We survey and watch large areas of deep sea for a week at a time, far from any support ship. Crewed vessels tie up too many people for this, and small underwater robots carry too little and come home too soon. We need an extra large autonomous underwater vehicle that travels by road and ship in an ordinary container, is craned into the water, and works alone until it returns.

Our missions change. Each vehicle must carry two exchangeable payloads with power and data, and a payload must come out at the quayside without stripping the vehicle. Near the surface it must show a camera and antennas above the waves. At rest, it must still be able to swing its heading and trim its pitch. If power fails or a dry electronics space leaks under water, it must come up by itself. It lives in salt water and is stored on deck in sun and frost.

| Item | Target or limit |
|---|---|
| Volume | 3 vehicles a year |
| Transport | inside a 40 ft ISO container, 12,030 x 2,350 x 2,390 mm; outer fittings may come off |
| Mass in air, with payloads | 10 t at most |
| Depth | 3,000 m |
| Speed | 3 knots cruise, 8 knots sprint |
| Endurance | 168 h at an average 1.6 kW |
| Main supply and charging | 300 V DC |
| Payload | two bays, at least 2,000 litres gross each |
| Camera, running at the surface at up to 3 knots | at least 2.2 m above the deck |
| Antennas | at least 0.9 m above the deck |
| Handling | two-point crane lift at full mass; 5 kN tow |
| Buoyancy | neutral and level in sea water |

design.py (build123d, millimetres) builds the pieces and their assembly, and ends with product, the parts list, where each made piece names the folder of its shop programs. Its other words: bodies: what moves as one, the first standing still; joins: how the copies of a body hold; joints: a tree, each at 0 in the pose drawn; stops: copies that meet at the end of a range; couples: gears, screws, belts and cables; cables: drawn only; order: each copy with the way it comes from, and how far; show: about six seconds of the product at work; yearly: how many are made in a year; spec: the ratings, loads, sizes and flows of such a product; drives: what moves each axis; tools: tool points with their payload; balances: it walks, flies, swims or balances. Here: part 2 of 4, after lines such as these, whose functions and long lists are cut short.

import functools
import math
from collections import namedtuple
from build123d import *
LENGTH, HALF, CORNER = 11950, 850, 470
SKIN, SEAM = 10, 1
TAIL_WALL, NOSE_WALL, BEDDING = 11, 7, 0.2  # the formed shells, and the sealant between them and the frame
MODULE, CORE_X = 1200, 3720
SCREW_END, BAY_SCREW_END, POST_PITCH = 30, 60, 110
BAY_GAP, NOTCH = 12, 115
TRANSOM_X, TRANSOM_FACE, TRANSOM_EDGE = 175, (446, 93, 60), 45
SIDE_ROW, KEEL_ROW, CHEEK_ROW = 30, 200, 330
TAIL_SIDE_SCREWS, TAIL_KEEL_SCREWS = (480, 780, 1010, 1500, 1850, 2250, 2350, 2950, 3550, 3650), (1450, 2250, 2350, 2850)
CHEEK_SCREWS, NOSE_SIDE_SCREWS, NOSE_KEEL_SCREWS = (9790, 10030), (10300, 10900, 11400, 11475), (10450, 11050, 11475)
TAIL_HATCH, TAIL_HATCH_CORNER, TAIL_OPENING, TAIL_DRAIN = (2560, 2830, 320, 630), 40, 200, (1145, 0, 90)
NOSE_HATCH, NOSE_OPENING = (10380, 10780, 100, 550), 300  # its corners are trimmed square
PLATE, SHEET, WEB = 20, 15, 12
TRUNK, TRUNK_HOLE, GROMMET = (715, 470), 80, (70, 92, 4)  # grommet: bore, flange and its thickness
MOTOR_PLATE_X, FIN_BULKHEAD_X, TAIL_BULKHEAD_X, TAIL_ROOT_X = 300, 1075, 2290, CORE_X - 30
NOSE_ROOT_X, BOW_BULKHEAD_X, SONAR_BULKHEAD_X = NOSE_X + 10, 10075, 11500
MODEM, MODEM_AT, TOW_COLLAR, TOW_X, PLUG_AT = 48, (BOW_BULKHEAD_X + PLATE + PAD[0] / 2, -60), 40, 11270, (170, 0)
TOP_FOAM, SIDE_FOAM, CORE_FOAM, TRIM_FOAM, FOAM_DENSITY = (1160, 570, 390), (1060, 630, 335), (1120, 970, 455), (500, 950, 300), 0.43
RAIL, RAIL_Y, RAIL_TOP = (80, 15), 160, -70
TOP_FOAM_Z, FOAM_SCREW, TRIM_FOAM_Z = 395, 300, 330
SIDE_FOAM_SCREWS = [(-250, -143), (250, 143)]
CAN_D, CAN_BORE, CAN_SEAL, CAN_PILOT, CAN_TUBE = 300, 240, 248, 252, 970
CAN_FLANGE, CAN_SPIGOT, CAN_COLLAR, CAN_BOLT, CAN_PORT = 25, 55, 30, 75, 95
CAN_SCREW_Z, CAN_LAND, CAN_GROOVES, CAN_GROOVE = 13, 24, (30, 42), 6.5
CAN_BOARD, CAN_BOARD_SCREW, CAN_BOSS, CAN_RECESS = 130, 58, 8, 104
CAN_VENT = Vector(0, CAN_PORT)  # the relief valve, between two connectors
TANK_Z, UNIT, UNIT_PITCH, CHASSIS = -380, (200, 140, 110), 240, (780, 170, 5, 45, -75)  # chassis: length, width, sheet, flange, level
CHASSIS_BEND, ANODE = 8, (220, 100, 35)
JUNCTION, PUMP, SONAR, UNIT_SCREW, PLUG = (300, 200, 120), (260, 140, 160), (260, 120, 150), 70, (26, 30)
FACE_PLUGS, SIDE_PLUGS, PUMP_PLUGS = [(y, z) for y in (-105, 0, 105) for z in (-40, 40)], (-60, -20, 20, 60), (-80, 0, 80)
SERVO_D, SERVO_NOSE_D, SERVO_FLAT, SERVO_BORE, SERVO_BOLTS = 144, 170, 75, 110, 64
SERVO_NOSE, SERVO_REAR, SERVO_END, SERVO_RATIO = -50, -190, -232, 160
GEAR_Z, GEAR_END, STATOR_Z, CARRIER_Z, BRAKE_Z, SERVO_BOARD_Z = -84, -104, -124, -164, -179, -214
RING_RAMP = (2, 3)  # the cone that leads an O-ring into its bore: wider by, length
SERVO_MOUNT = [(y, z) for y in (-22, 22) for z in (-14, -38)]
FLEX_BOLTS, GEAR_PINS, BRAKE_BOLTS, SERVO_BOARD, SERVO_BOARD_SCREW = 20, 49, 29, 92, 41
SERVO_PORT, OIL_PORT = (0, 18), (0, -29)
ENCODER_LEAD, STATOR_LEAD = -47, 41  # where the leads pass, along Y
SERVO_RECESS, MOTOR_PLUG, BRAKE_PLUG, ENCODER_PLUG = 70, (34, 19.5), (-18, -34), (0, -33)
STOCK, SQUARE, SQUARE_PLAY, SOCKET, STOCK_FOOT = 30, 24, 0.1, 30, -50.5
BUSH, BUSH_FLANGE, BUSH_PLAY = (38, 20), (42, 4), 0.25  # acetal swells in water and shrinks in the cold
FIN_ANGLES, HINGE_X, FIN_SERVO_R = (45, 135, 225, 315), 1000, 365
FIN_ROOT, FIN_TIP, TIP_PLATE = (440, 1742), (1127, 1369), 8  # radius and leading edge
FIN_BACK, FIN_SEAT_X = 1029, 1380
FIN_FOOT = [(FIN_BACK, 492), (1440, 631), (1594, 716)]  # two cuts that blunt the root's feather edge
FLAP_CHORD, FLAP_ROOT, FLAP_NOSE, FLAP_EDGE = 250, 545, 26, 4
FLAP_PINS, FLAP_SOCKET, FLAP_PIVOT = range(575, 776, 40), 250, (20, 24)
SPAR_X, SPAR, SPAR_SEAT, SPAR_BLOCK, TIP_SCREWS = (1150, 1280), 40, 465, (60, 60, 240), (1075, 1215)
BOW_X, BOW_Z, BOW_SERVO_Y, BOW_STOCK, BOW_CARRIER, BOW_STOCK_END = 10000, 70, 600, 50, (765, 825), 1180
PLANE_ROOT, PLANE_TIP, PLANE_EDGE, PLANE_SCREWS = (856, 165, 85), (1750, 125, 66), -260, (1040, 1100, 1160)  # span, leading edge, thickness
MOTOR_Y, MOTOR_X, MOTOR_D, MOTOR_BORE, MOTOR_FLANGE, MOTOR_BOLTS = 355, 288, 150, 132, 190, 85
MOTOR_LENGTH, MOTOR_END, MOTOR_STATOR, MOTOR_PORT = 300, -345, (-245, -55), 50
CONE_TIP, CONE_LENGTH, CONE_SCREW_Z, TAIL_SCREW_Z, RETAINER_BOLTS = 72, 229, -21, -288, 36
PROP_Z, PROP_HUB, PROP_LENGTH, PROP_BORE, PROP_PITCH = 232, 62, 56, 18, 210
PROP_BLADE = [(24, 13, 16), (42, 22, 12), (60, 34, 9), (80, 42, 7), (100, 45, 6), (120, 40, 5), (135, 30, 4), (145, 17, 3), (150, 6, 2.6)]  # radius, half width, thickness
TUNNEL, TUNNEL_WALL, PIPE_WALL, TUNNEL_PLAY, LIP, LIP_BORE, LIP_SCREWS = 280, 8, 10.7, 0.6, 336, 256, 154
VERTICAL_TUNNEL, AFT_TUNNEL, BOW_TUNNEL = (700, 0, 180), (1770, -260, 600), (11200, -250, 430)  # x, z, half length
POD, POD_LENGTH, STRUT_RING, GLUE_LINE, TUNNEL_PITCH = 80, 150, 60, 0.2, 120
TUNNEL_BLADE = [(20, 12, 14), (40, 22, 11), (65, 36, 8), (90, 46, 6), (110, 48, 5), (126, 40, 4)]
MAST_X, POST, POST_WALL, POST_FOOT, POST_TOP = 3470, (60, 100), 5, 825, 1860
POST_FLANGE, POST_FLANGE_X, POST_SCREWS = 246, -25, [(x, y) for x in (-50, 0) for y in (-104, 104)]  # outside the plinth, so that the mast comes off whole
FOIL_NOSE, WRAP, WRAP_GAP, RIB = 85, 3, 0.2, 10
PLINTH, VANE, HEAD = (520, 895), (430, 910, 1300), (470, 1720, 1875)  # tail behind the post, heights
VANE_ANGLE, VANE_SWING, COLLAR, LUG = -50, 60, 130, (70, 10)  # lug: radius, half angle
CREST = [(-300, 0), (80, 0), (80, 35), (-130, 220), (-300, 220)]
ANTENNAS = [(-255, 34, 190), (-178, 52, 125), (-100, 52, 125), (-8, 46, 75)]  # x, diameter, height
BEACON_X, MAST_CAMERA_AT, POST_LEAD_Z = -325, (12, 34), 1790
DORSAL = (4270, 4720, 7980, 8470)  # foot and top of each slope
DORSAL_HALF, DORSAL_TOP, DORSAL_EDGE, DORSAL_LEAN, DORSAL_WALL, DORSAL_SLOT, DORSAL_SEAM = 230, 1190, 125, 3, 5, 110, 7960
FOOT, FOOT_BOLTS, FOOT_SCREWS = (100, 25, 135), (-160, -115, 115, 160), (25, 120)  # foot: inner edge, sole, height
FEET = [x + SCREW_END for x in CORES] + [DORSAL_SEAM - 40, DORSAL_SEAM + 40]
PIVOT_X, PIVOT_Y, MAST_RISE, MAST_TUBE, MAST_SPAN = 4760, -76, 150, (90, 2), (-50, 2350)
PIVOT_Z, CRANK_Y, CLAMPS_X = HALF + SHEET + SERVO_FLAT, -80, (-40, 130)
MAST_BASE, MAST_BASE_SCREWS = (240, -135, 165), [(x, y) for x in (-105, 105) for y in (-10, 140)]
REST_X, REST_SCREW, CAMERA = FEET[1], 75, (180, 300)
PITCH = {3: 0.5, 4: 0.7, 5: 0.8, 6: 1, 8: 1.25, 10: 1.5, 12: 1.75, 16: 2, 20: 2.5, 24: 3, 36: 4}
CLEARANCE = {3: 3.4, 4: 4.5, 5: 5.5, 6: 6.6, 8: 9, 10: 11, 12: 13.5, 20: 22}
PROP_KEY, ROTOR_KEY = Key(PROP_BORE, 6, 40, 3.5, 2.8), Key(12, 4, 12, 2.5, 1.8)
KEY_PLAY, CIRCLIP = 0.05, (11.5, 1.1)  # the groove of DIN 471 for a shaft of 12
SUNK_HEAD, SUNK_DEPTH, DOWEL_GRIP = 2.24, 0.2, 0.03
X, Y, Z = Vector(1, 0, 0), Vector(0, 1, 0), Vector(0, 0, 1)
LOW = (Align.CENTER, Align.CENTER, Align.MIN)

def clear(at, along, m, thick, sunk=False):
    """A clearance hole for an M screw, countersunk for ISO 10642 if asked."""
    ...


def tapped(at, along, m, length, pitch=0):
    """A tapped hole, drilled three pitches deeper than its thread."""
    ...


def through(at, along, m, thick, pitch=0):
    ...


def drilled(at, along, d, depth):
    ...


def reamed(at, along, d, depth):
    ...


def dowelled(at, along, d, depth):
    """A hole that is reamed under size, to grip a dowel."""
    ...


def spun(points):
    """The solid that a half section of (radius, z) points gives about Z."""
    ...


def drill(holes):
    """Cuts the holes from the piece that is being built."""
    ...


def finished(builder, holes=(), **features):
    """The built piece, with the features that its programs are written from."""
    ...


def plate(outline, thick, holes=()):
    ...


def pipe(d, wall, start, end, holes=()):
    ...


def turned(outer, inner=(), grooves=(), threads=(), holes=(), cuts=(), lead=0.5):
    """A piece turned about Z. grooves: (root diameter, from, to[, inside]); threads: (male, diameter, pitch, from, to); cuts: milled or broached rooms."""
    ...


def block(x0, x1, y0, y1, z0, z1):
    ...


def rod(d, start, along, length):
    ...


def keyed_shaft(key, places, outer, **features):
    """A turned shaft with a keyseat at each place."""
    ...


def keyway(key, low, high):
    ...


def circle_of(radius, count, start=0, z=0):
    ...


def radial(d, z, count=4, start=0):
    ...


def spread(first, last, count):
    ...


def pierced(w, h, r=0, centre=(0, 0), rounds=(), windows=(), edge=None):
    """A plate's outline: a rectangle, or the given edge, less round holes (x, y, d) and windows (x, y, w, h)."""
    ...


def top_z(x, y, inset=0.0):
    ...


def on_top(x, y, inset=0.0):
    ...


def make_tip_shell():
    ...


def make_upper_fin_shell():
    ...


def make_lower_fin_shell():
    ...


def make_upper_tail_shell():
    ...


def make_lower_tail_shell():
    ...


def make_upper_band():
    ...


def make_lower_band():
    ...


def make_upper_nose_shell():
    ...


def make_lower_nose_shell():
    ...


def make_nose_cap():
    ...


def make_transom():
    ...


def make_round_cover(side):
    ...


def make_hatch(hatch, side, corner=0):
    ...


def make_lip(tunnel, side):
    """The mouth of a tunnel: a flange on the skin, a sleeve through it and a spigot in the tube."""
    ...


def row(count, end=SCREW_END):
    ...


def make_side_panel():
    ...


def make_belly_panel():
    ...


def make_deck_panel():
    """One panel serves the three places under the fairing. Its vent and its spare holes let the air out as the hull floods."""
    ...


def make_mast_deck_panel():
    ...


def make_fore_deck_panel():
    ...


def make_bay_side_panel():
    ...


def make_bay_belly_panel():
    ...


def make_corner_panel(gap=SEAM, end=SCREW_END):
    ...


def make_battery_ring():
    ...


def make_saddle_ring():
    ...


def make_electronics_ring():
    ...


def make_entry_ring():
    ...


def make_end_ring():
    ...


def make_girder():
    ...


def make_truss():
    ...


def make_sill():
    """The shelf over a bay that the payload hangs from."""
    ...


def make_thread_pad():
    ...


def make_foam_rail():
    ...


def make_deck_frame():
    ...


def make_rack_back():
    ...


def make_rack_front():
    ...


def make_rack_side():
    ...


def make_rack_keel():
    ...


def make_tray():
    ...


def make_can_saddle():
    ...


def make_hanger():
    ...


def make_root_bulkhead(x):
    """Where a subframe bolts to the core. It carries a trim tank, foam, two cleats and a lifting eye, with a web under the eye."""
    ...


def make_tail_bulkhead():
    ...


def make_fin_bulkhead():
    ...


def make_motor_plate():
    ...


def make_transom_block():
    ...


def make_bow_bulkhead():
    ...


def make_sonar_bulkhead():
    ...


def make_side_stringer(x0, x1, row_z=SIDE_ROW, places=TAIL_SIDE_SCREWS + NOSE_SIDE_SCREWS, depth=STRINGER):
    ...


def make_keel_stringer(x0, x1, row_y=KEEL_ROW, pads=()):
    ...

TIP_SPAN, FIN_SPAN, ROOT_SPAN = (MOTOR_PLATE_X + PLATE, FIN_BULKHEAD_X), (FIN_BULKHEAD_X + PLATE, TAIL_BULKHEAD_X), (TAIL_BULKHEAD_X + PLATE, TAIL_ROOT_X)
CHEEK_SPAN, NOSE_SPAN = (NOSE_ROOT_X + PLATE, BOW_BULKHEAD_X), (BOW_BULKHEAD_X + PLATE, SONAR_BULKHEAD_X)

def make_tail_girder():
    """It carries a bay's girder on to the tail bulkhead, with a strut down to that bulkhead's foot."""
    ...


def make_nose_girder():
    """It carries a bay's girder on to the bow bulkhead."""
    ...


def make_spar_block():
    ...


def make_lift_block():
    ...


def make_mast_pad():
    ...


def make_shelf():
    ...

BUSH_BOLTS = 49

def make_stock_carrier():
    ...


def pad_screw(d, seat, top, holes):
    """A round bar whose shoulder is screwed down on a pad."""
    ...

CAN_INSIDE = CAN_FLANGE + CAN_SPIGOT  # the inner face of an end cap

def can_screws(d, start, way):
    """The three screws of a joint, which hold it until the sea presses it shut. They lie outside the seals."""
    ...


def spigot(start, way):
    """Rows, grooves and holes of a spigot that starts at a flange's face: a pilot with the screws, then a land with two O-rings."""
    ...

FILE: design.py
def make_can_tube():
    """The O-rings pass the screw holes in the wider pilot bore, and a ramp leads them into their own."""
    pilot, ramp, seal = CAN_LAND + 1, CAN_LAND + 5, CAN_SPIGOT + 1
    inner = [(CAN_PILOT, 0, pilot), (CAN_PILOT, pilot, ramp, CAN_SEAL), (CAN_SEAL, ramp, seal), (CAN_BORE, seal, CAN_TUBE - seal),
             (CAN_SEAL, CAN_TUBE - seal, CAN_TUBE - ramp), (CAN_SEAL, CAN_TUBE - ramp, CAN_TUBE - pilot, CAN_PILOT), (CAN_PILOT, CAN_TUBE - pilot, CAN_TUBE)]
    holes = [clear(at, way, 8, (CAN_D - CAN_PILOT) / 2, True) for at, way in can_screws(CAN_D, 0, 1) + can_screws(CAN_D, CAN_TUBE, -1)]
    return turned([(CAN_D, 0, CAN_TUBE)], inner, holes=holes, lead=1)


def make_can_coupler():
    (aft, *low), (fore, *high) = spigot(0, -1), spigot(CAN_COLLAR, 1)
    return turned([*aft, (CAN_D, 0, CAN_COLLAR), *fore], [(190, -CAN_SPIGOT, CAN_COLLAR + CAN_SPIGOT)], low[0] + high[0], holes=low[1] + high[1], lead=1)


CHASSIS_SCREWS = [(x, CHASSIS[4] + 30) for x in (-45, 45)]


def make_blind_cap():
    rows, grooves, holes = spigot(CAN_FLANGE, 1)
    holes += [tapped(p, Z, 12, 24) for p in circle_of(CAN_BOLT, 4, 45)] + [tapped((x, y, CAN_INSIDE), -Z, 6, 12) for x, y in CHASSIS_SCREWS]
    return turned([(CAN_D, 0, CAN_FLANGE), *rows], grooves=grooves, holes=holes, lead=1)


def make_port_cap(ports):
    """The cap with the connectors and the relief valve. The can's board lies on the rim of its boss."""
    rows, grooves, holes = spigot(CAN_FLANGE, 1)
    top = CAN_INSIDE + CAN_BOSS
    holes += [h for p in circle_of(CAN_PORT, ports) for h in (tapped(p, Z, 24, 24, 1.5), drilled(p, Z, 14, CAN_INSIDE + 6))]
    holes += [tapped(CAN_VENT, Z, 16, 16, 1.5), drilled(CAN_VENT, Z, 8, CAN_INSIDE + 6)]
    holes += [tapped(p, -Z, 3, 9) for p in circle_of(CAN_BOARD_SCREW, 3, 90, top)]
    return turned([(CAN_D, 0, CAN_FLANGE), *rows, (CAN_BOARD, CAN_INSIDE, top)], [(0, 0, top - 5), (CAN_RECESS, top - 5, top)], grooves, holes=holes, lead=1)


def unit_places():
    return [CHASSIS[0] / 2 + UNIT_PITCH * i for i in (-1, 0, 1)]


def make_chassis():
    length, width, sheet, flange, level = CHASSIS
    holes = [clear((x, y, 0), Z, 6, sheet) for x, y in CHASSIS_SCREWS] + [clear((0, level, z + side * UNIT_SCREW), -Y, 6, sheet) for z in unit_places() for side in (1, -1)]
    with BuildPart() as part:
        with BuildSketch(Plane.YZ) as side:
            Polygon((level - sheet, 0), (level + flange, 0), (level + flange, sheet), (level, sheet), (level, length), (level - sheet, length), align=None)
            fillet([v for v in side.vertices() if (v.X, v.Y) == (level, sheet)], CHASSIS_BEND)
            fillet([v for v in side.vertices() if (v.X, v.Y) == (level - sheet, 0)], CHASSIS_BEND + sheet)
        extrude(amount=width / 2, both=True)
        drill(holes)
    return finished(part, holes)


def make_board(d, screws):
    with BuildPart() as part:
        Cylinder(d / 2, 1.6, align=LOW)
        with Locations(*circle_of(screws, 3, 90)):
            Cylinder(1.6, 10, mode=Mode.SUBTRACT)
    return part.part


# ---------------------------------------------------------------- servo actuator: output up, its face at z = 0
SERVO_SPIGOT, SERVO_GROOVE = SERVO_BORE - 0.06, SERVO_BORE - 4.8
NOSE_RING_Z, CAP_RING_Z = SERVO_NOSE - 8, SERVO_REAR + 5
BUSH_SEAT = BUSH_FLANGE[1] - BUSH[1]


def flex_bolts(z):
    return circle_of(FLEX_BOLTS, 8, 22.5, z)


def gear_pins(z):
    return circle_of(GEAR_PINS, 6, 0, z)


def nose_bolts(z):
    """Their grip carries the gear's torque from the housing to the nose."""
    return circle_of(SERVO_BOLTS, 8, 0, z)


def make_servo_nose():
    inner = [(86, GEAR_Z, -47), (79.97, -47, -34), (62, -34, -24), (50, -24, -BUSH[1]), (BUSH_FLANGE[0] + 0.2, -BUSH[1], BUSH_SEAT), (BUSH[0], BUSH_SEAT, 0)]
    holes = [clear(p, -Z, 6, -SERVO_NOSE, True) for p in nose_bolts(0)] + [tapped((SERVO_FLAT, y, z), -X, 10, 18) for y, z in SERVO_MOUNT]
    holes.append(drilled((0, ENCODER_LEAD, GEAR_Z), Z, 5, 17))
    return turned([(SERVO_SPIGOT, GEAR_Z, SERVO_NOSE), (SERVO_NOSE_D, SERVO_NOSE, 0)], inner, [(SERVO_GROOVE, NOSE_RING_Z - 2, NOSE_RING_Z + 2), (97, -70, -64, True)], holes=holes,
                  cuts=[block(SERVO_FLAT, 100, -60, 60, -60, 10)])


def make_servo_housing():
    mouth, rear, front = SERVO_BORE + RING_RAMP[0], SERVO_REAR + RING_RAMP[1], SERVO_NOSE - RING_RAMP[1]
    inner = [(mouth, SERVO_REAR, rear, SERVO_BORE), (SERVO_BORE, rear, CARRIER_Z), (85, CARRIER_Z, STATOR_Z), (76, STATOR_Z, -120), (31.98, -120, -111), (26, -111, -108), (86, -108, GEAR_END),
             (SERVO_BORE, GEAR_END, front), (SERVO_BORE, front, SERVO_NOSE, mouth)]
    holes = [tapped(p, -Z, 6, 18) for p in nose_bolts(SERVO_NOSE)] + [tapped(p, Z, 6, 18) for p in circle_of(SERVO_BOLTS, 4, 45, SERVO_REAR)]
    holes += [dowelled(p, -Z, 5, 10) for p in gear_pins(GEAR_END)] + [dowelled((GEAR_PINS, 0, CARRIER_Z), Z, 5, 10)]
    holes += [drilled((0, 30, -108), -Z, 6, 15), drilled((0, ENCODER_LEAD, GEAR_END), -Z, 5, 63)]
    return turned([(SERVO_D, SERVO_REAR, SERVO_NOSE)], inner, holes=holes)


def make_servo_cap():
    inner = [(0, SERVO_END, SERVO_BOARD_Z - 6), (SERVO_RECESS, SERVO_BOARD_Z - 6, SERVO_BOARD_Z), (98, SERVO_BOARD_Z, BRAKE_Z)]
    holes = [clear(p, Z, 6, SERVO_REAR - SERVO_END, True) for p in circle_of(SERVO_BOLTS, 4, 45, SERVO_END)] + [tapped(p, -Z, 3, 9) for p in circle_of(SERVO_BOARD_SCREW, 3, 90, SERVO_BOARD_Z)]
    holes += [through((*SERVO_PORT, SERVO_END), Z, 16, 12, 1.5), through((*OIL_PORT, SERVO_END), Z, 10, 12, 1)]
    return turned([(SERVO_D, SERVO_END, SERVO_REAR), (SERVO_SPIGOT, SERVO_REAR, BRAKE_Z)], inner, [(SERVO_GROOVE, CAP_RING_Z - 2, CAP_RING_Z + 2)], holes=holes)


def make_bearing_carrier():
    holes = [tapped(p, Z, 4, 10) for p in circle_of(BRAKE_BOLTS, 2, 0, BRAKE_Z)] + [drilled((0, y, BRAKE_Z), Z, d, 19) for y, d in ((STATOR_LEAD, 8), (ENCODER_LEAD, 5))]
    holes.append(drilled((GEAR_PINS, 0, CARRIER_Z), -Z, 5.1, 9))
    return turned([(SERVO_SPIGOT, BRAKE_Z, CARRIER_Z)], [(26, BRAKE_Z, BRAKE_Z + 3), (31.98, BRAKE_Z + 3, CARRIER_Z)], holes=holes)


HUB_TOP = STOCK_FOOT + SOCKET - 0.5


def make_output_hub():
    floor, socket = HUB_TOP - SOCKET - 2, SQUARE + SQUARE_PLAY
    return turned([(58, -60, -47), (50.03, -47, -34), (45, -34, HUB_TOP)], [(0, -60, floor), (SQUARE, floor, HUB_TOP)], holes=[tapped(p, Z, 8, 12) for p in flex_bolts(-60)],
                  cuts=[block(-socket / 2, socket / 2, -socket / 2, socket / 2, HUB_TOP - SOCKET, 0)])


BRAKE_HUB_Z, WAVE_Z = (BRAKE_Z - 18, BRAKE_Z - 2), (-102, -87)
ROTOR_KEYS, ROTOR_CLIPS = [sum(hub) / 2 for hub in (BRAKE_HUB_Z, WAVE_Z)], (BRAKE_HUB_Z[0] - 0.6, WAVE_Z[1] + 0.6)


def make_rotor_shaft():
    """The brake's hub and the wave generator are each keyed, between a shoulder and a circlip."""
    seat, (root, width) = ROTOR_KEY.shaft - 0.02, CIRCLIP
    outer = [(seat, -206, BRAKE_HUB_Z[1]), (15.01, BRAKE_HUB_Z[1], -167), (18.04, -167, -120), (15.01, -120, WAVE_Z[0]), (seat, WAVE_Z[0], WAVE_Z[1] + 5)]
    return keyed_shaft(ROTOR_KEY, ROTOR_KEYS, outer, grooves=[(root, z - width / 2, z + width / 2) for z in ROTOR_CLIPS], lead=0.3)


def make_stock_bush():
    """Its flange lies on the inner side, where it is shut in."""
    return turned([(BUSH_FLANGE[0], -BUSH[1], BUSH_SEAT), (BUSH[0] + 0.08, BUSH_SEAT, 0)], [(STOCK + BUSH_PLAY, -BUSH[1], 0)])


def square_end():
    """The four flats of a stock, which plug into the output hub."""
    return [block(SQUARE / 2, STOCK, -STOCK, STOCK, STOCK_FOOT - 1, STOCK_FOOT + SOCKET).rotate(Axis.Z, turn) for turn in (0, 90, 180, 270)]


def make_flap_stock():
    holes = [dowelled((STOCK / 2, 0, r - FIN_SERVO_R), -X, 8, STOCK + 6) for r in FLAP_PINS]
    return turned([(STOCK, STOCK_FOOT, FLAP_ROOT + FLAP_SOCKET - FIN_SERVO_R)], holes=holes, cuts=square_end())


COLLAR_Z = BOW_CARRIER[0] - BOW_SERVO_Y - 10.5


def make_plane_stock():
    holes = [dowelled((0, -BOW_STOCK / 2, COLLAR_Z), Y, 8, BOW_STOCK + 6)] + [through((-BOW_STOCK / 2, 0, y - BOW_SERVO_Y), X, 12, BOW_STOCK) for y in PLANE_SCREWS]
    return turned([(STOCK, STOCK_FOOT, 1), (BOW_STOCK, 1, BOW_STOCK_END - BOW_SERVO_Y)], holes=holes, cuts=square_end())


def make_stock_collar():
    return turned([(66, -10, 10)], [(BOW_STOCK + 0.05, -10, 10)], holes=[reamed((0, -33, 0), Y, 8, 72)])


def make_plane_bush():
    length, flange = BOW_CARRIER[1] - BOW_CARRIER[0], 24
    holes = [clear(p, -Z, 6, flange, True) for p in circle_of(BUSH_BOLTS, 4, 45, flange)]
    return turned([(69.9, -length, 0), (120, 0, flange)], [(BOW_STOCK + 0.1 + BUSH_PLAY, -length, flange)], holes=holes)


CRANK_Z = PIVOT_Y - CRANK_Y + PLATE / 2


def make_mast_stock():
    return turned([(STOCK, STOCK_FOOT, 50)], holes=[dowelled((0, -STOCK / 2, CRANK_Z), Y, 10, STOCK + 6)], cuts=square_end())


def naca(share):
    """Half the thickness of a NACA 00 section, as a share of its greatest thickness."""
    return 5 * (0.2969 * math.sqrt(share) - 0.126 * share - 0.3516 * share**2 + 0.2843 * share**3 - 0.1015 * share**4)


def foil_line(y, lead, trail, back, thick):
    """A section from its back edge round the nose and back again."""
    runs = [(lead - back) * (1 - math.cos(t)) for t in spread(0, math.pi / 2, 13)]
    upper = [Vector(lead - run, y, thick * naca(run / (lead - trail))) for run in runs]
    points = upper[:0:-1] + [Vector(p.X, y, -p.Z) for p in upper]
    return Edge.make_spline(points, parameters=list(range(len(points))))


def closed(edge):
    return Wire([edge, Edge.make_line(edge @ 1, edge @ 0)])


def fin_line(radius, lead):
    trail = HINGE_X - FLAP_CHORD
    return foil_line(radius, lead, trail, FIN_BACK, FLAP_NOSE / naca((lead - FIN_BACK) / (lead - trail)))


def fin_seat():
    """The plane on which a fin stands, 2 mm off the hull."""
    y = top_z(FIN_SEAT_X, 0)
    for _ in range(20):
        y = top_z(FIN_SEAT_X, y)
    at, way = on_top(FIN_SEAT_X, y)
    return (at - way * 2).rotate(Axis.X, -FIN_ANGLES[0]), -way.rotate(Axis.X, -FIN_ANGLES[0])


def make_fin(hand):
    at, up = (Vector(v.X, v.Y, v.Z * hand) for v in fin_seat())
    root, tip = fin_line(*FIN_ROOT), fin_line(*FIN_TIP)
    holes = [drilled((x, y, 0), way, SPAR + 0.3, 340) for x in SPAR_X for y, way in ((SPAR_SEAT, Y), (FIN_TIP[0], -Y))] + [tapped((x, FIN_TIP[0], 0), -Y, 8, 25) for x in TIP_SCREWS]
    with BuildPart() as part:
        add(Solid.make_loft([closed(root), closed(tip)], True))
        split(bisect_by=Plane(at, z_dir=up))
        for a, b in zip(FIN_FOOT, FIN_FOOT[1:]):
            split(bisect_by=Plane(a, z_dir=Z.cross(Vector(b) - Vector(a))))
        drill(holes)
    return finished(part, holes, rulings=[(root, tip)], seat=(at, up), foot=FIN_FOOT)


def make_fin_tip():
    """The plate that closes a fin's tip and carries the flap's upper pivot."""
    radius, lead = FIN_TIP
    side = [fin_line(0, lead).position_at(t) for t in spread(0, 0.5, 41)]
    side = [Vector(p.X, p.Z) for p in (*side[:36:6], *side[36:])]
    back = Vector(HINGE_X, FLAP_NOSE)
    with BuildSketch() as sketch:
        with BuildLine():
            for flip in (1, -1):
                points = [Vector(p.X, p.Y * flip) for p in (back, *side)]
                Line(points[0], points[1])
                for three in zip(points[1::2], points[2::2], points[3::2]):
                    ThreePointArc(*three)
            ThreePointArc(back, (HINGE_X - FLAP_NOSE, 0), (HINGE_X, -FLAP_NOSE))
        make_face()
    return plate(sketch.sketch, TIP_PLATE, [clear((x, 0, TIP_PLATE), -Z, 8, TIP_PLATE, True) for x in (HINGE_X, *SPAR_X, *TIP_SCREWS)])


def make_flap_pivot():
    return turned([(FLAP_PIVOT[0], -FLAP_PIVOT[1], 0)], holes=[tapped((0, 0, 0), -Z, 8, 15)], lead=1)


def make_spar():
    """The block takes its bending, the pad behind the block its thread. A cross hole takes a bar to tighten it."""
    top = FIN_TIP[0] - SPAR_SEAT
    return pad_screw(SPAR, -SPAR_BLOCK[0], top, [tapped((0, 0, top), -Z, 8, 25), drilled((-SPAR / 2, 0, top - 50), X, 10, SPAR + 6)])


def make_flap():
    span, edge = (FLAP_ROOT, FIN_TIP[0] - 1), Vector(-FLAP_CHORD, 0, FLAP_EDGE / 2)
    touch = Vector(FLAP_NOSE, 0, 0).rotate(Axis.Y, -math.degrees(math.atan2(edge.Z, edge.X) - math.acos(FLAP_NOSE / edge.length)))
    under = lambda p: Vector(p.X, p.Y, -p.Z)
    top, flat = Z * FLAP_NOSE, (X * FLAP_NOSE).rotate(Axis.Y, -10)  # a narrow flat along the nose, for the drill to start on
    edges = [Edge.make_line(edge, touch), Edge.make_three_point_arc(touch, top, flat), Edge.make_line(flat, under(flat)),
             Edge.make_three_point_arc(under(flat), -top, under(touch)), Edge.make_line(under(touch), under(edge))]
    section = lambda y: [e.translate(Y * y) for e in edges]
    holes = [drilled((0, span[0], 0), Y, STOCK + 0.1, FLAP_SOCKET + 1), drilled((0, span[1], 0), -Y, FLAP_PIVOT[0] + 0.3, FLAP_PIVOT[1] + 2)]
    holes += [drilled((flat.X, y, 0), -X, 8, 2 * FLAP_NOSE) for y in FLAP_PINS]  # the fin's back edge shuts the pins in
    with BuildPart() as part:
        extrude(Face(Wire([*section(span[0]), Edge.make_line(under(edge) + Y * span[0], edge + Y * span[0])])), amount=span[1] - span[0], dir=Y)
        drill(holes)
    return finished(part, holes, rulings=list(zip(*map(section, span))))


def plane_skin(y):
    """How far the plane's face lies from its chord, over the stock."""
    lead, thick = (a + (b - a) * (y - PLANE_ROOT[0]) / (PLANE_TIP[0] - PLANE_ROOT[0]) for a, b in zip(PLANE_ROOT[1:], PLANE_TIP[1:]))
    return round(thick * naca(lead / (lead - PLANE_EDGE + 10)), 1)


def make_bow_plane():
    root, tip = (foil_line(y, lead, PLANE_EDGE - 10, PLANE_EDGE, thick) for y, lead, thick in (PLANE_ROOT, PLANE_TIP))
    holes = [drilled((0, PLANE_ROOT[0], 0), Y, BOW_STOCK + 0.2, BOW_STOCK_END - PLANE_ROOT[0] + 1)] + [clear((0, y, plane_skin(y)), -Z, 12, 18, True) for y in PLANE_SCREWS]
    with BuildPart() as part:
        add(Solid.make_loft([closed(root), closed(tip)], True))
        drill(holes)
    return finished(part, holes, rulings=[(root, tip)])


# ---------------------------------------------------------------- main thruster: shaft aft along Z, its flange's face at z = 0
MOTOR_NECK = MOTOR_BORE - 6
CONE_RING_Z, TAIL_RING_Z, SEAL_Z = -34, -272, (2, 39.5)
CONE_PILOT, TAIL_PILOT, CONE_PILOT_Z, TAIL_PILOT_Z = MOTOR_BORE + RING_RAMP[0], MOTOR_NECK + RING_RAMP[0], -27, -281


def make_motor_housing():
    """The O-rings pass the screw holes in the wider pilot bores, and ramps lead them into their own."""
    rear, front, ramp = TAIL_PILOT_Z + 1, CONE_PILOT_Z - 1, RING_RAMP[1]
    inner = [(TAIL_PILOT, -MOTOR_LENGTH, rear), (TAIL_PILOT, rear, rear + ramp, MOTOR_NECK), (MOTOR_NECK, rear + ramp, MOTOR_STATOR[0]),
             (MOTOR_BORE, MOTOR_STATOR[0], front - ramp), (MOTOR_BORE, front - ramp, front, CONE_PILOT), (CONE_PILOT, front, 0)]
    holes = [clear(p, -Z, 8, 12) for p in circle_of(MOTOR_BOLTS, 4, 45)] + [clear(at, way, 6, 12, True) for z in (CONE_SCREW_Z, TAIL_SCREW_Z) for at, way in radial(MOTOR_D, z)]
    return turned([(MOTOR_D, -MOTOR_LENGTH, -12), (MOTOR_FLANGE, -12, 0)], inner, holes=holes)


def make_motor_cone():
    neck = MOTOR_X - TRANSOM_X
    outer = [(MOTOR_BORE - 0.06, -40, CONE_PILOT_Z), (CONE_PILOT - 0.06, CONE_PILOT_Z, 0), (MOTOR_D, 0, neck), (MOTOR_D, neck, CONE_LENGTH, CONE_TIP)]
    inner = [(51.98, -40, -10), (46, -10, SEAL_Z[0]), (37, *SEAL_Z), (25, SEAL_Z[1], CONE_LENGTH - 25), (30, CONE_LENGTH - 25, CONE_LENGTH)]
    holes = [tapped(at, way, 6, 15) for at, way in radial(CONE_PILOT, CONE_SCREW_Z)] + [tapped(p, Z, 5, 13) for p in circle_of(RETAINER_BOLTS, 3, 45, -40)]
    return turned(outer, inner, [(MOTOR_BORE - 4.8, CONE_RING_Z - 2, CONE_RING_Z + 2)], holes=holes)


def make_motor_tail():
    """Its bearing floats in an H7 seat: the pair in the cone locates the shaft."""
    outer = [(MOTOR_D, MOTOR_END, -MOTOR_LENGTH), (TAIL_PILOT - 0.06, -MOTOR_LENGTH, TAIL_PILOT_Z), (MOTOR_NECK - 0.06, TAIL_PILOT_Z, -258)]
    holes = [tapped(at, way, 6, 13) for at, way in radial(TAIL_PILOT, TAIL_SCREW_Z)] + [through((0, 0, MOTOR_END), Z, 24, 25, 1.5)]
    port = circle_of(MOTOR_PORT, 1, 45, MOTOR_END)[0]
    holes += [tapped(port, Z, 24, 24, 1.5), drilled(port, Z, 14, 94)]
    return turned(outer, [(0, MOTOR_END, MOTOR_END + 25), (41, MOTOR_END + 25, -277), (47, -277, -258)], [(MOTOR_NECK - 4.8, TAIL_RING_Z - 2, TAIL_RING_Z + 2)], holes=holes)


def make_bearing_retainer():
    return plate(pierced(88, 88, 43.9, rounds=[(0, 0, 44)]), 4, [clear(p, Z, 5, 4) for p in circle_of(RETAINER_BOLTS, 3, 45)])


KEY_Z = PROP_Z + PROP_LENGTH / 2


def make_propeller_shaft():
    end = PROP_Z + PROP_LENGTH
    outer = [(20.01, -280, -262), (30.05, -262, -55), (32, -55, -40), (25, -40, -10), (25, -10, 0), (22, 0, PROP_Z), (PROP_BORE - 0.02, PROP_Z, end - 1), (16, end - 1, end + 16)]
    return keyed_shaft(PROP_KEY, [KEY_Z], outer, grooves=[(22.5, -11, -8), (13, end - 1, end + 3)], threads=[(True, 25, 1.5, -8, 0), (True, 16, 2, end + 3, end + 16)])


def make_wet_bush():
    """It is shut in between the cone's shoulder and the propeller's hub."""
    return turned([(30.08, CONE_LENGTH - 25, CONE_LENGTH)], [(22 + BUSH_PLAY, CONE_LENGTH - 25, CONE_LENGTH)])


def blade_slope(radius, pitch):
    return pitch / (2 * math.pi * radius)


def blade(rows, pitch, land=2):
    """A blade along X, through lens sections that lie on the pitch line."""
    wires = []
    for radius, half, thick in rows:
        at = lambda y, lift: Vector(radius, y, y * blade_slope(radius, pitch) + lift / 2)
        edge = land * math.hypot(1, blade_slope(radius, pitch))
        wires.append(Wire([Edge.make_spline([at(-half, edge), at(0, thick), at(half, edge)], parameters=[0, 1, 2]), Edge.make_line(at(half, edge), at(half, -edge)),
                           Edge.make_spline([at(half, -edge), at(0, -thick), at(-half, -edge)], parameters=[0, 1, 2]), Edge.make_line(at(-half, -edge), at(-half, edge))]))
    return Solid.make_loft(wires)


def propeller_casting(hand):
    with BuildPart() as part:
        Cylinder(PROP_HUB / 2, PROP_LENGTH)
        with PolarLocations(0, 3):
            add(blade(PROP_BLADE, hand * PROP_PITCH))
    return part.part


def make_propeller(hand):
    holes, casting = [reamed((0, 0, PROP_LENGTH / 2), -Z, PROP_BORE, PROP_LENGTH + 8)], propeller_casting(hand)
    with BuildPart() as part:
        add(casting)
        drill(holes)
        add(keyway(PROP_KEY, -PROP_LENGTH, PROP_LENGTH), mode=Mode.SUBTRACT)
    return finished(part, holes)


# ---------------------------------------------------------------- tunnel thrusters: along Z, the pod's face at z = 0
TUNNEL_BORE = TUNNEL - 2 * TUNNEL_WALL
POD_LEAD_Z, TUNNEL_PROP_Z = -135, 42


def make_tunnel_tube(tunnel):
    piece = pipe(TUNNEL, TUNNEL_WALL, -tunnel[2], tunnel[2], [drilled((TUNNEL / 2, 0, POD_LEAD_Z), -X, 16, 20)])
    piece.stock["wall"] = PIPE_WALL
    return piece


def make_strut_ring():
    with BuildPart() as part:
        with BuildSketch():
            Circle(TUNNEL_BORE / 2 - GLUE_LINE)
            Circle(TUNNEL_BORE / 2 - 6, mode=Mode.SUBTRACT)
            Circle(POD / 2 + 6)
            with PolarLocations(TUNNEL_BORE / 4, 3):
                Rectangle(TUNNEL_BORE / 2 - 6, 14)
            Circle(POD / 2 + 0.2, mode=Mode.SUBTRACT)
        extrude(amount=-STRUT_RING)
        with BuildSketch():
            Circle(POD / 2 + 6)
            Circle(14, mode=Mode.SUBTRACT)
            with Locations(*circle_of(28, 3, 60)):
                Circle(CLEARANCE[5] / 2, mode=Mode.SUBTRACT)
        extrude(amount=6)
    return part.part


def make_tunnel_propeller():
    with BuildPart() as part:
        Cylinder(26, 56)
        with PolarLocations(0, 4):
            add(blade(TUNNEL_BLADE, TUNNEL_PITCH, 2.5))
        add(rod(LIP_BORE, (0, 0, -50), Z, 100), mode=Mode.INTERSECT)
        with BuildSketch():
            Circle(8.1)
            Rectangle(13.2, 20, mode=Mode.INTERSECT)
        extrude(amount=30, both=True, mode=Mode.SUBTRACT)
    return part.part


# ---------------------------------------------------------------- aft mast: about the post's axis
def teardrop(tail, inset):
    """A round nose about the origin with straight flanks that meet so far behind it."""
    radius = FOIL_NOSE - inset
    sin = FOIL_NOSE / tail
    touch = Vector(-radius * sin, radius * math.sqrt(1 - sin * sin))
    with BuildSketch() as sketch:
        with BuildLine():
            ThreePointArc(touch, (radius, 0), (touch.X, -touch.Y))
            Polyline(touch, (-radius / sin, 0), (touch.X, -touch.Y))
        make_face()
    return sketch.sketch


def wrap(tail, low, high, under=None):
    """A fairing of sheet, rolled round its ribs; its two edges meet at the tail."""
    outer, inner, flank = teardrop(tail, 0), teardrop(tail, WRAP), math.degrees(math.asin(FOIL_NOSE / tail))
    with BuildPart() as part:
        with BuildSketch(Plane.XY.offset(low)):
            add(outer)
            add(inner, mode=Mode.SUBTRACT)
            end = Vector(-(FOIL_NOSE - WRAP - WRAP_GAP) * tail / FOIL_NOSE, 0)
            Polygon(end, end + Vector(0, 20).rotate(Axis.Z, flank), (-tail - 5, 0), end + Vector(0, -20).rotate(Axis.Z, -flank), align=None, mode=Mode.SUBTRACT)
        extrude(amount=high - low)
        if under:
            add(under, mode=Mode.SUBTRACT)
    return finished(part, tail=tail, ends=(low, high))


def plinth_foot(x):
    return top_z(MAST_X + x, 0) + 0.5


def make_plinth():
    places = spread(-PLINTH[0] - 10, FOIL_NOSE + 10, 9)
    with BuildPart() as deck:
        with BuildSketch(Plane.XZ):
            with BuildLine():
                Spline(*((x, plinth_foot(x)) for x in places))
                Polyline((places[0], plinth_foot(places[0])), (places[0], 700), (places[-1], 700), (places[-1], plinth_foot(places[-1])))
            make_face()
        extrude(amount=2 * FOIL_NOSE, both=True)
    return wrap(PLINTH[0], 780, PLINTH[1], deck.part)


def make_vane():
    return wrap(*VANE)


def make_mast_head():
    return wrap(*HEAD)


POST_WINDOW = (0, 0, POST[0] + 0.2, POST[1] + 0.2, 0.5)


def rib(tail, holes=(), notch=None, thick=RIB, **openings):
    edge = pierced(0, 0, edge=teardrop(tail, WRAP + 0.15), windows=[(-tail, 0, 110, 100, 1)])
    edge = edge - notch if notch else edge
    return plate(pierced(0, 0, edge=edge, **openings), thick, holes)


def make_plinth_rib():
    return rib(PLINTH[0], windows=[POST_WINDOW])


def sector(radius, half):
    """A slice of a disc, so many degrees to each side of straight aft."""
    edge = Edge.make_circle(radius, start_angle=180 - half, end_angle=180 + half)
    return Face(Wire([edge, Edge.make_line(edge @ 1, (0, 0)), Edge.make_line((0, 0), edge @ 0)]))


def make_vane_rib():
    """It turns on its collar, whose lug stops it at each end of the notch."""
    return rib(VANE[0], notch=sector(LUG[0] + 0.5, LUG[1] + VANE_SWING), rounds=[(0, 0, COLLAR + 0.6), (-200, 0, 20)])


def make_head_floor():
    return rib(HEAD[0], windows=[POST_WINDOW], rounds=[(-200, 0, 20)])


def make_head_roof():
    return rib(HEAD[0], [through((*at, SHEET), -Z, 12, SHEET) for at in ((BEACON_X, 0), *((a[0], 0) for a in ANTENNAS), MAST_CAMERA_AT)], thick=SHEET)


def make_crest():
    with BuildSketch() as sketch:
        Polygon(*CREST, align=None)
        for x, d, height in ANTENNAS:
            with Locations((x, 0)):
                SlotOverall(2 * height + 4, d + 4, rotation=90, mode=Mode.SUBTRACT)
    return plate(sketch.sketch, RIB)


def make_vane_collar():
    with BuildPart() as part:
        Cylinder(COLLAR / 2 + 10, 8, align=(Align.CENTER, Align.CENTER, Align.MAX))
        Cylinder(COLLAR / 2, 25, align=LOW)
        extrude(sector(*LUG), amount=25, dir=Z)
        Box(*POST_WINDOW[2:4], 80, mode=Mode.SUBTRACT)
    return part.part


def make_post():
    holes = [drilled((-POST[0] / 2, 0, POST_LEAD_Z), X, 34, 15)]
    with BuildPart() as part:
        with BuildSketch(Plane.XY.offset(POST_FOOT + SHEET)):
            RectangleRounded(*POST, POST_WALL + 1)
            RectangleRounded(POST[0] - 2 * POST_WALL, POST[1] - 2 * POST_WALL, 1, mode=Mode.SUBTRACT)
        extrude(amount=POST_TOP - POST_FOOT - SHEET)
        drill(holes)
    return finished(part, holes, stock=dict(type="box", w=POST[0], h=POST[1], wall=POST_WALL, r=POST_WALL + 1), ends=(POST_FOOT + SHEET, POST_TOP))


def make_post_flange():
    with BuildSketch() as edge:
        Circle(POST_FLANGE / 2)
    return plate(pierced(0, 0, centre=(POST_FLANGE_X, 0), edge=edge.sketch, rounds=[(0, 0, 30)]), SHEET, [clear((x, y, SHEET), -Z, 10, SHEET, True) for x, y in POST_SCREWS])


# ---------------------------------------------------------------- dorsal fairing and camera mast
def dorsal_side(z, inset=0.0):
    return DORSAL_HALF - (z - HALF) * math.tan(math.radians(DORSAL_LEAN)) - inset


@functools.cache
def dorsal_body(inset):
    """The whole fairing as a solid that reaches below the deck."""
    low, high = HALF - 120 - inset, DORSAL_TOP - inset

    def slope(foot, top, z):
        run = (top - foot) / (DORSAL_TOP - HALF)
        return foot + run * (z - HALF) + math.copysign(inset * math.hypot(1, run), run)

    with BuildPart() as part:
        for z in (low, high):
            aft, fore = slope(DORSAL[0], DORSAL[1], z), slope(DORSAL[3], DORSAL[2], z)
            with BuildSketch(Plane.XY.offset(z)):
                with Locations(((aft + fore) / 2, 0)):
                    Rectangle(fore - aft, 2 * dorsal_side(z, inset))
        loft(ruled=True)
        fillet([e for e in part.edges() if e.center().Z > low + 1 and abs(e.center().Y) > 1], DORSAL_EDGE - inset)
    return part.part


def dorsal_fixes(places, sides):
    return [(Vector(x, side * dorsal_side(HALF + z), HALF + z), Vector(0, -side, 0).rotate(Axis.X, side * DORSAL_LEAN)) for x in places for side in sides for z in FOOT_SCREWS]


def dorsal_piece(room, fixes):
    holes, outer, inner = [clear(at, way, 5, DORSAL_WALL, True) for at, way in fixes], dorsal_body(0), dorsal_body(DORSAL_WALL - BEDDING)
    with BuildPart() as part:
        add(outer)
        add(inner, mode=Mode.SUBTRACT)
        add(room, mode=Mode.INTERSECT)
        drill(holes)
    return finished(part, holes)

def make_dorsal_side(side):
    return dorsal_piece(block(0, DORSAL_SEAM - SEAM, side * DORSAL_SLOT, side * HALF, HALF + SEAM, 2 * HALF), dorsal_fixes(FEET[:-1], [side]))


def make_dorsal_nose():
    # Its foot is trimmed short of a feather edge
    return dorsal_piece(block(DORSAL_SEAM + SEAM, DORSAL[3] - DORSAL_WALL, -HALF, HALF, HALF + SEAM, 2 * HALF), dorsal_fixes(FEET[-1:], (1, -1)))


def make_fairing_foot():
    """A bracket that is bolted through the deck panel to the frame. Its X runs outward from the centre line, its Y upward from the deck."""
    (inner, sole, height), edge = FOOT, lambda z: dorsal_side(HALF + z, DORSAL_WALL)
    fixes = [(Vector(at.Y, at.Z - HALF, PLATE / 2), Vector(way.Y, way.Z)) for at, way in dorsal_fixes([0], [1])]
    with BuildSketch() as sketch:
        Polygon((inner, 0), (edge(0), 0), (edge(height), height), (edge(height) - sole, height), (edge(0) - 45, sole), (inner, sole), align=None)
    return plate(sketch.sketch, PLATE, [clear((y, sole, PLATE / 2), -Y, 8, sole) for y in FOOT_BOLTS if y > 0] + [tapped(at + way * DORSAL_WALL, way, 5, 12) for at, way in fixes])


def make_mast_base():
    length, y0, y1 = MAST_BASE
    holes = [clear((x, y, SHEET), -Z, 10, SHEET) for x, y in MAST_BASE_SCREWS] + [clear((y, PIVOT_Y - z, 0), Z, 10, SHEET, True) for y, z in SERVO_MOUNT]
    return plate(pierced(length, y1 - y0, 10, (0, (y0 + y1) / 2)), SHEET, holes)


def make_pivot_bracket():
    with BuildSketch() as sketch:
        Circle(40)
        Polygon((-60, -SERVO_FLAT), (60, -SERVO_FLAT), (38, 10), (-38, 10), align=None)
    return plate(sketch.sketch, PLATE, [reamed((0, 0, PLATE), -Z, BUSH[0], PLATE + 14)])


def make_mast_crank():
    with BuildSketch() as sketch:
        Circle(42)
        Polygon((-42, 0), (30, -29), (CLAMPS_X[1] + 30, MAST_RISE - 70), (CLAMPS_X[1] + 30, MAST_RISE + 60), (-50, MAST_RISE + 60), (-50, MAST_RISE - 70), align=None)
        with Locations((50, MAST_RISE - 20)):
            Circle(40, mode=Mode.SUBTRACT)
    return plate(sketch.sketch, PLATE, [reamed((0, 0, PLATE), -Z, STOCK + 0.05, PLATE + 12), reamed((-42, 0, PLATE / 2), X, 10, 88)])


def make_mast_clamp():
    return plate(pierced(-CRANK_Y + 60, 120, centre=((CRANK_Y + 60) / 2, 0), rounds=[(0, 0, MAST_TUBE[0] + 0.4)]), WEB)


def make_mast_tube():
    return pipe(*MAST_TUBE, *MAST_SPAN)


def make_camera_adapter():
    bore = MAST_TUBE[0] - 2 * MAST_TUBE[1]
    return turned([(bore - 0.1, -50, 0), (140, 0, 10)], [(bore - 10, -50, 10)], holes=[clear(p, Z, 6, 10) for p in circle_of(58, 4, 45)])


def make_mast_rest():
    height = PIVOT_Z + MAST_RISE - HALF
    with BuildSketch() as sketch:
        Rectangle(2 * REST_SCREW + 30, FOOT[1], align=(Align.CENTER, Align.MIN))
        Rectangle(110, height - 15, align=(Align.CENTER, Align.MIN))
        with Locations((0, height)):
            Circle(MAST_TUBE[0] / 2 + 0.1, mode=Mode.SUBTRACT)
    return plate(sketch.sketch, PLATE, [clear((x, FOOT[1], PLATE / 2), -Y, 8, FOOT[1]) for x in (REST_SCREW, -REST_SCREW)])


# ---------------------------------------------------------------- bought parts
def revolved(points, less=(), more=()):
    with BuildPart() as part:
        add([spun(points), *more])
        if less:
            add(list(less), mode=Mode.SUBTRACT)
    return part.part


def prism(flats, low, high):
    return Solid.extrude(Face(Wire.make_polygon(circle_of(flats / math.sqrt(3), 6, 0, low))), Z * (high - low))


def shank(m, length):
    return [(0, -length), (m / 2, -length)]


def make_sunk_screw(m, length):
    head = SUNK_HEAD * m / 2
    return revolved([*shank(m, length), (m / 2, m / 2 - head), (head, 0), (0, 0)], [prism(round(0.62 * m), -0.4 * m, 1)])


def make_cap_screw(m, length):
    head = {3: 5.5, 4: 7, 5: 8.5, 6: 10, 8: 13, 10: 16, 12: 18}[m] / 2
    return revolved([*shank(m, length), (m / 2, 0), (head, 0), (head, m), (0, m)], [prism(0.8 * m, 0.45 * m, m + 1)])


def make_payload_bolt():
    return revolved([*shank(20, 90), (10, 0), (0, 0)], more=[prism(30, 0, 12.5)])


def make_dome_nut():
    return revolved([(0, 10.5), (11.4, 10.5), (11.4, 16.5), (9.5, 19.3), (5.5, 21), (0, 21.5)], [rod(16, -Z, Z, 18.5)], [prism(24, 0, 10.5)])


def make_bearing_nut():
    return revolved([(12.5, -10), (16, -10), (19, -8.3), (19, -3), (12.5, -3)])


def make_grommet(thick):
    bore, flange, lip = GROMMET
    side = [(bore / 2, -lip), (flange / 2, -lip), (flange / 2, 0), (TRUNK_HOLE / 2, 0)]
    return revolved([*side, *((r, thick - z) for r, z in side[::-1])])


def make_lock_nut():
    return revolved([(0, 10.8), (8.4, 10.8), (7.2, 14.4), (0, 14.4)], [rod(12, -Z, Z, 16)], [prism(18, 0, 10.8)])


def make_pin(d, length):
    return turned([(d, 0, length)], lead=d / 10)


def make_o_ring(bore, cord):
    with BuildPart() as part:
        with BuildSketch(Plane.XZ):
            with Locations(((bore + cord) / 2, 0)):
                RegularPolygon(cord / 2, 8)
        revolve(axis=Axis.Z)
    return part.part


def stud_part(m, stud, rows, more=()):
    """A round fitting that screws in: a stud below z = 0, then rows of (diameter, height)."""
    points, z = [*shank(m, stud), (m / 2, 0)], 0
    for d, height in rows:
        points += [(d / 2, z), (d / 2, z + height)]
        z += height
    return revolved([*points, (0, z)], more=more)


def make_eye(m, stud, collar, inner, outer):
    loop = Solid.make_torus((inner + outer) / 4, (outer - inner) / 4, Plane((0, 0, collar[1] + inner / 2 + 2), z_dir=Y))
    return stud_part(m, stud, [collar], [loop])


def make_antenna(d, height):
    with BuildPart() as part:
        Cylinder(d / 2, height, align=LOW)
        fillet(part.edges().sort_by(Axis.Z)[-1], d / 2 - 2)
        Cylinder(6, SHEET, align=(Align.CENTER, Align.CENTER, Align.MAX))
    return part.part


def make_mast_camera():
    return stud_part(12, SHEET, [(24, 8), (16, 90)], [rod(14, Z * 90, X, 140), rod(56, (155, 0, 10), Z, 115)])


def boxed(size, sockets, plugs=()):
    """A unit standing on z = 0, with its threads as (m, place, way, length) and its keyed plugs as (place, way)."""
    with BuildPart() as part:
        Box(*size, align=LOW)
        fillet(part.edges().filter_by(Axis.Z), min(size) / 12)
        add([rod(m, at, way, length) for m, at, way, length in sockets], mode=Mode.SUBTRACT)
        for at, way in plugs:
            add(rod(PLUG[0], at, way, PLUG[1]))
    return part.part


def drum(size, sockets, base_plug=False):
    """A round unit with a keyed plug in its side or its base."""
    d, height = size
    plug = rod(PLUG[0], (0, 0, 0), -Z, PLUG[1]) if base_plug else rod(PLUG[0], (d / 2 - 5, 0, PLUG[1]), X, PLUG[1] + 5)
    return revolved([(0, 0), (d / 2, 0), (d / 2, height - 8), (d / 2 - 8, height), (0, height)], [rod(m, at, way, length) for m, at, way, length in sockets], [plug])


def feet(m, pitch=UNIT_SCREW):
    return [(m, X * x, Z, 2.5 * m) for x in (pitch, -pitch)]


TOP_FOAM_SOCKETS = [(12, Vector(x - MODULE / 2, TOP_FOAM[1] / 2, 85), -Y, 30) for x in row(2, FOAM_SCREW)]
SIDE_FOAM_SOCKETS = [(10, Vector(x, y, SIDE_FOAM[2]), -Z, 30) for x, y in SIDE_FOAM_SCREWS]
CORE_FOAM_SOCKETS = [(12, Vector(x - MODULE / 2, y, 0), Z, 30) for x in row(2, FOAM_SCREW) for y in (RAIL_Y, -RAIL_Y)]
TRIM_FOAM_SOCKETS = [socket for y in (FOAM_SCREW, -FOAM_SCREW) for socket in ((12, Y * y, Z, 30), (12, Vector(-TRIM_FOAM[0] / 2, y, TRIM_FOAM[2] / 2), X, 30))]
JUNCTION_PLUGS = [((y, z, JUNCTION[2]), Z) for y, z in FACE_PLUGS] + [((side * JUNCTION[0] / 2, z, JUNCTION[2] / 2), X * side) for side in (1, -1) for z in SIDE_PLUGS]
CAMERA_SOCKETS = [(6, p, Z, 14) for p in circle_of(58, 4, 45)]
POD_SOCKETS = [(5, p, -Z, 12) for p in circle_of(28, 3, 60)]
PACK_LENGTH = CAN_TUBE - 2 * CAN_SPIGOT


def make_pack():
    """What fills a can from spigot to spigot, with a way for the bus and a recess for the board."""
    return turned([(CAN_BORE - 1, 0, PACK_LENGTH - 0.2)], [(40, 0, PACK_LENGTH - 40), (220, PACK_LENGTH - 40, PACK_LENGTH - 0.2)], lead=2)


def make_pod():
    return revolved([(0, -POD_LENGTH), (20, -POD_LENGTH), (POD / 2, 12 - POD_LENGTH), (POD / 2, 0), (8.05, 0), (8.05, -60), (0, -60)], [rod(*socket) for socket in POD_SOCKETS])


def make_pod_shaft():
    seat = TUNNEL_PROP_Z - 28
    return revolved([(0, -59.9), (8, -59.9), (8, 0.1), (12, 0.1), (12, seat), (8, seat), (8, seat + 55), (6, seat + 55), (6, seat + 72), (0, seat + 72)],
                    [block(side * 6.5, side * 9, -9, 9, seat, seat + 60) for side in (1, -1)])


def make_flexspline():
    return revolved([(0, -60), (41, -60), (41, GEAR_END), (39.5, GEAR_END), (39.5, -66), (0, -66)], [rod(CLEARANCE[8], p, -Z, 8) for p in flex_bolts(-59)])


def make_circular_spline():
    return revolved([(41.2, GEAR_END), (54.48, GEAR_END), (54.98, GEAR_END + 0.5), (54.98, GEAR_Z), (41.2, GEAR_Z)], [rod(5, p, Z, 10) for p in gear_pins(GEAR_END)] + [rod(5, (0, ENCODER_LEAD, GEAR_END), Z, 20)])


def make_roller_ring(seat, play):
    """One ring of the output bearing."""
    return revolved([(seat / 2, -47), *((r + play, z) for r, z in ((31, -47), (31, -44), (34.5, -40.5), (31, -37), (31, -34))), (seat / 2, -34)])


def make_brake():
    return revolved([(13, BRAKE_Z - 20), (35, BRAKE_Z - 20), (35, BRAKE_Z), (13, BRAKE_Z)], [rod(4.5, p, -Z, 22) for p in circle_of(BRAKE_BOLTS, 2, 0, BRAKE_Z + 1)])


def make_keyed_hub(d, low, high):
    bore = ROTOR_KEY.shaft
    return turned([(d, low, high)], [(bore, low, high)], cuts=[keyway(ROTOR_KEY, low, high)], lead=0.3)


def make_circlip():
    """Without its lugs."""
    return revolved([(CIRCLIP[0] / 2, -0.5), (7.8, -0.5), (7.8, 0.5), (CIRCLIP[0] / 2, 0.5)], [block(-9, 0, -0.8, 0.8, -1, 1)])


# ---------------------------------------------------------------- parts list
MAKERS, PIECES = {}, {}
PLATE_ALLOY, BAR_ALLOY, STAINLESS, SKIN_PLASTIC, ACETAL = "aluminium 5052-H32", "aluminium 6061-T6", "stainless steel 316", "ASA", "acetal (POM)"
GREY, BLACK, ANODISED, BARE = "#3b4352 paint", "#1c1e23 paint", "black anodised", "aluminium"


def made(material, finish, pieces):
    for name, (make, *sizes) in pieces.items():
        MAKERS[name] = functools.partial(make, *sizes)
        PIECES[name] = {"folder": name.lower().replace(" ", "_").replace("-", "_"), "material": material, "finish": finish}


def bought(name, article, make, *sizes, **more):
    MAKERS[name], PIECES[name] = functools.partial(make, *sizes), {"bought": article, **more}
    return name


def thread(male, d, pitch, start, end):
    return {"male": male, "d": d, "pitch": pitch, "from": list(start), "to": list(end)}


def nuts(sockets):
    return [thread(False, m, PITCH[m], at, at + way * length) for m, at, way, length in sockets]


def stud(m, length, pitch=0):
    return [thread(True, m, pitch or PITCH[m], (0, 0, 0), (0, 0, -length))]


made(SKIN_PLASTIC, GREY, {
    "Transom": (make_transom,), "Tip shell": (make_tip_shell,), "Upper fin shell": (make_upper_fin_shell,), "Lower fin shell": (make_lower_fin_shell,),
    "Upper tail shell": (make_upper_tail_shell,), "Lower tail shell": (make_lower_tail_shell,), "Upper band": (make_upper_band,), "Lower band": (make_lower_band,),
    "Upper nose shell": (make_upper_nose_shell,), "Lower nose shell": (make_lower_nose_shell,), "Nose cap": (make_nose_cap,),
    "Port nose hatch": (make_hatch, NOSE_HATCH, 1), "Starboard nose hatch": (make_hatch, NOSE_HATCH, -1),
    "Side panel": (make_side_panel,), "Belly panel": (make_belly_panel,), "Deck panel": (make_deck_panel,), "Mast deck panel": (make_mast_deck_panel,),
    "Fore deck panel": (make_fore_deck_panel,), "Corner panel": (make_corner_panel,), "Bay side panel": (make_bay_side_panel,),
    "Bay belly panel": (make_bay_belly_panel,), "Bay corner panel": (make_corner_panel, BAY_GAP, BAY_SCREW_END)})
made(SKIN_PLASTIC, BLACK, {
    "Port dorsal side": (make_dorsal_side, 1), "Starboard dorsal side": (make_dorsal_side, -1), "Dorsal nose": (make_dorsal_nose,),
    "Plinth": (make_plinth,), "Plinth rib": (make_plinth_rib,), "Vane": (make_vane,), "Vane rib": (make_vane_rib,), "Mast head": (make_mast_head,),
    "Head floor": (make_head_floor,), "Crest": (make_crest,)})
made(PLATE_ALLOY, BLACK, {"Fin tip": (make_fin_tip,), "Head roof": (make_head_roof,)})
made("PVC", "light grey plastic", {"Vertical tunnel": (make_tunnel_tube, VERTICAL_TUNNEL), "Aft tunnel": (make_tunnel_tube, AFT_TUNNEL), "Bow tunnel": (make_tunnel_tube, BOW_TUNNEL)})
made("PA12", GREY, {
    "Port round cover": (make_round_cover, 1), "Starboard round cover": (make_round_cover, -1),
    "Port tail hatch": (make_hatch, TAIL_HATCH, 1, TAIL_HATCH_CORNER), "Starboard tail hatch": (make_hatch, TAIL_HATCH, -1, TAIL_HATCH_CORNER)})
made("PA12", "black plastic", {
    "Vertical lip": (make_lip, VERTICAL_TUNNEL, 0), "Port aft lip": (make_lip, AFT_TUNNEL, 1), "Starboard aft lip": (make_lip, AFT_TUNNEL, -1),
    "Port bow lip": (make_lip, BOW_TUNNEL, 1), "Starboard bow lip": (make_lip, BOW_TUNNEL, -1), "Strut ring": (make_strut_ring,),
    "Tunnel propeller": (make_tunnel_propeller,), "Vane collar": (make_vane_collar,)})
made("HDPE", "#1c1e23 plastic", {"Right-hand fin": (make_fin, 1), "Left-hand fin": (make_fin, -1), "Flap": (make_flap,), "Bow plane": (make_bow_plane,)})
made(ACETAL, "black plastic", {"Stock bush": (make_stock_bush,), "Plane bush": (make_plane_bush,), "Wet bush": (make_wet_bush,), "Mast rest": (make_mast_rest,)})
made(PLATE_ALLOY, BARE, {
    "Battery ring": (make_battery_ring,), "Saddle ring": (make_saddle_ring,), "Electronics ring": (make_electronics_ring,), "Entry ring": (make_entry_ring,),
    "End ring": (make_end_ring,), "Girder": (make_girder,), "Truss": (make_truss,), "Sill": (make_sill,), "Deck frame": (make_deck_frame,),
    "Rack back": (make_rack_back,), "Rack front": (make_rack_front,), "Rack side": (make_rack_side,), "Rack keel": (make_rack_keel,), "Tray": (make_tray,), "Can saddle": (make_can_saddle,),
    "Tail root bulkhead": (make_root_bulkhead, TAIL_ROOT_X), "Tail bulkhead": (make_tail_bulkhead,), "Fin bulkhead": (make_fin_bulkhead,), "Motor plate": (make_motor_plate,),
    "Nose root bulkhead": (make_root_bulkhead, NOSE_ROOT_X), "Bow bulkhead": (make_bow_bulkhead,), "Sonar bulkhead": (make_sonar_bulkhead,), "Shelf": (make_shelf,),
    "Tip stringer": (make_side_stringer, *TIP_SPAN, SIDE_ROW, TAIL_SIDE_SCREWS, 34), "Fin side stringer": (make_side_stringer, *FIN_SPAN), "Tail side stringer": (make_side_stringer, *ROOT_SPAN),
    "Cheek stringer": (make_side_stringer, *CHEEK_SPAN, CHEEK_ROW, CHEEK_SCREWS), "Nose side stringer": (make_side_stringer, *NOSE_SPAN),
    "Fin keel stringer": (make_keel_stringer, *FIN_SPAN), "Tail keel stringer": (make_keel_stringer, *ROOT_SPAN), "Nose keel stringer": (make_keel_stringer, *NOSE_SPAN, 0),
    "Nose crown stringer": (make_keel_stringer, *NOSE_SPAN, 0, [TOW_X]), "Tail girder": (make_tail_girder,), "Nose girder": (make_nose_girder,), "Fairing foot": (make_fairing_foot,),
    "Chassis": (make_chassis,), "Bearing retainer": (make_bearing_retainer,), "Post flange": (make_post_flange,), "Mast base": (make_mast_base,),
    "Pivot bracket": (make_pivot_bracket,), "Mast crank": (make_mast_crank,), "Mast clamp": (make_mast_clamp,)})
made(BAR_ALLOY, BARE, {
    "Thread pad": (make_thread_pad,), "Foam rail": (make_foam_rail,), "Hanger": (make_hanger,), "Transom block": (make_transom_block,), "Spar block": (make_spar_block,), "Lift block": (make_lift_block,),
    "Mast pad": (make_mast_pad,), "Stock carrier": (make_stock_carrier,), "Post": (make_post,), "Mast tube": (make_mast_tube,),
    "Bearing carrier": (make_bearing_carrier,), "Camera adapter": (make_camera_adapter,)})
made(BAR_ALLOY, ANODISED, {
    "Can tube": (make_can_tube,), "Can coupler": (make_can_coupler,), "Blind cap": (make_blind_cap,), "Two-port cap": (make_port_cap, 2), "Six-port cap": (make_port_cap, 6),
    "Servo nose": (make_servo_nose,), "Servo housing": (make_servo_housing,), "Servo cap": (make_servo_cap,),
    "Motor housing": (make_motor_housing,), "Motor cone": (make_motor_cone,), "Motor tail": (make_motor_tail,), "Spar": (make_spar,)})
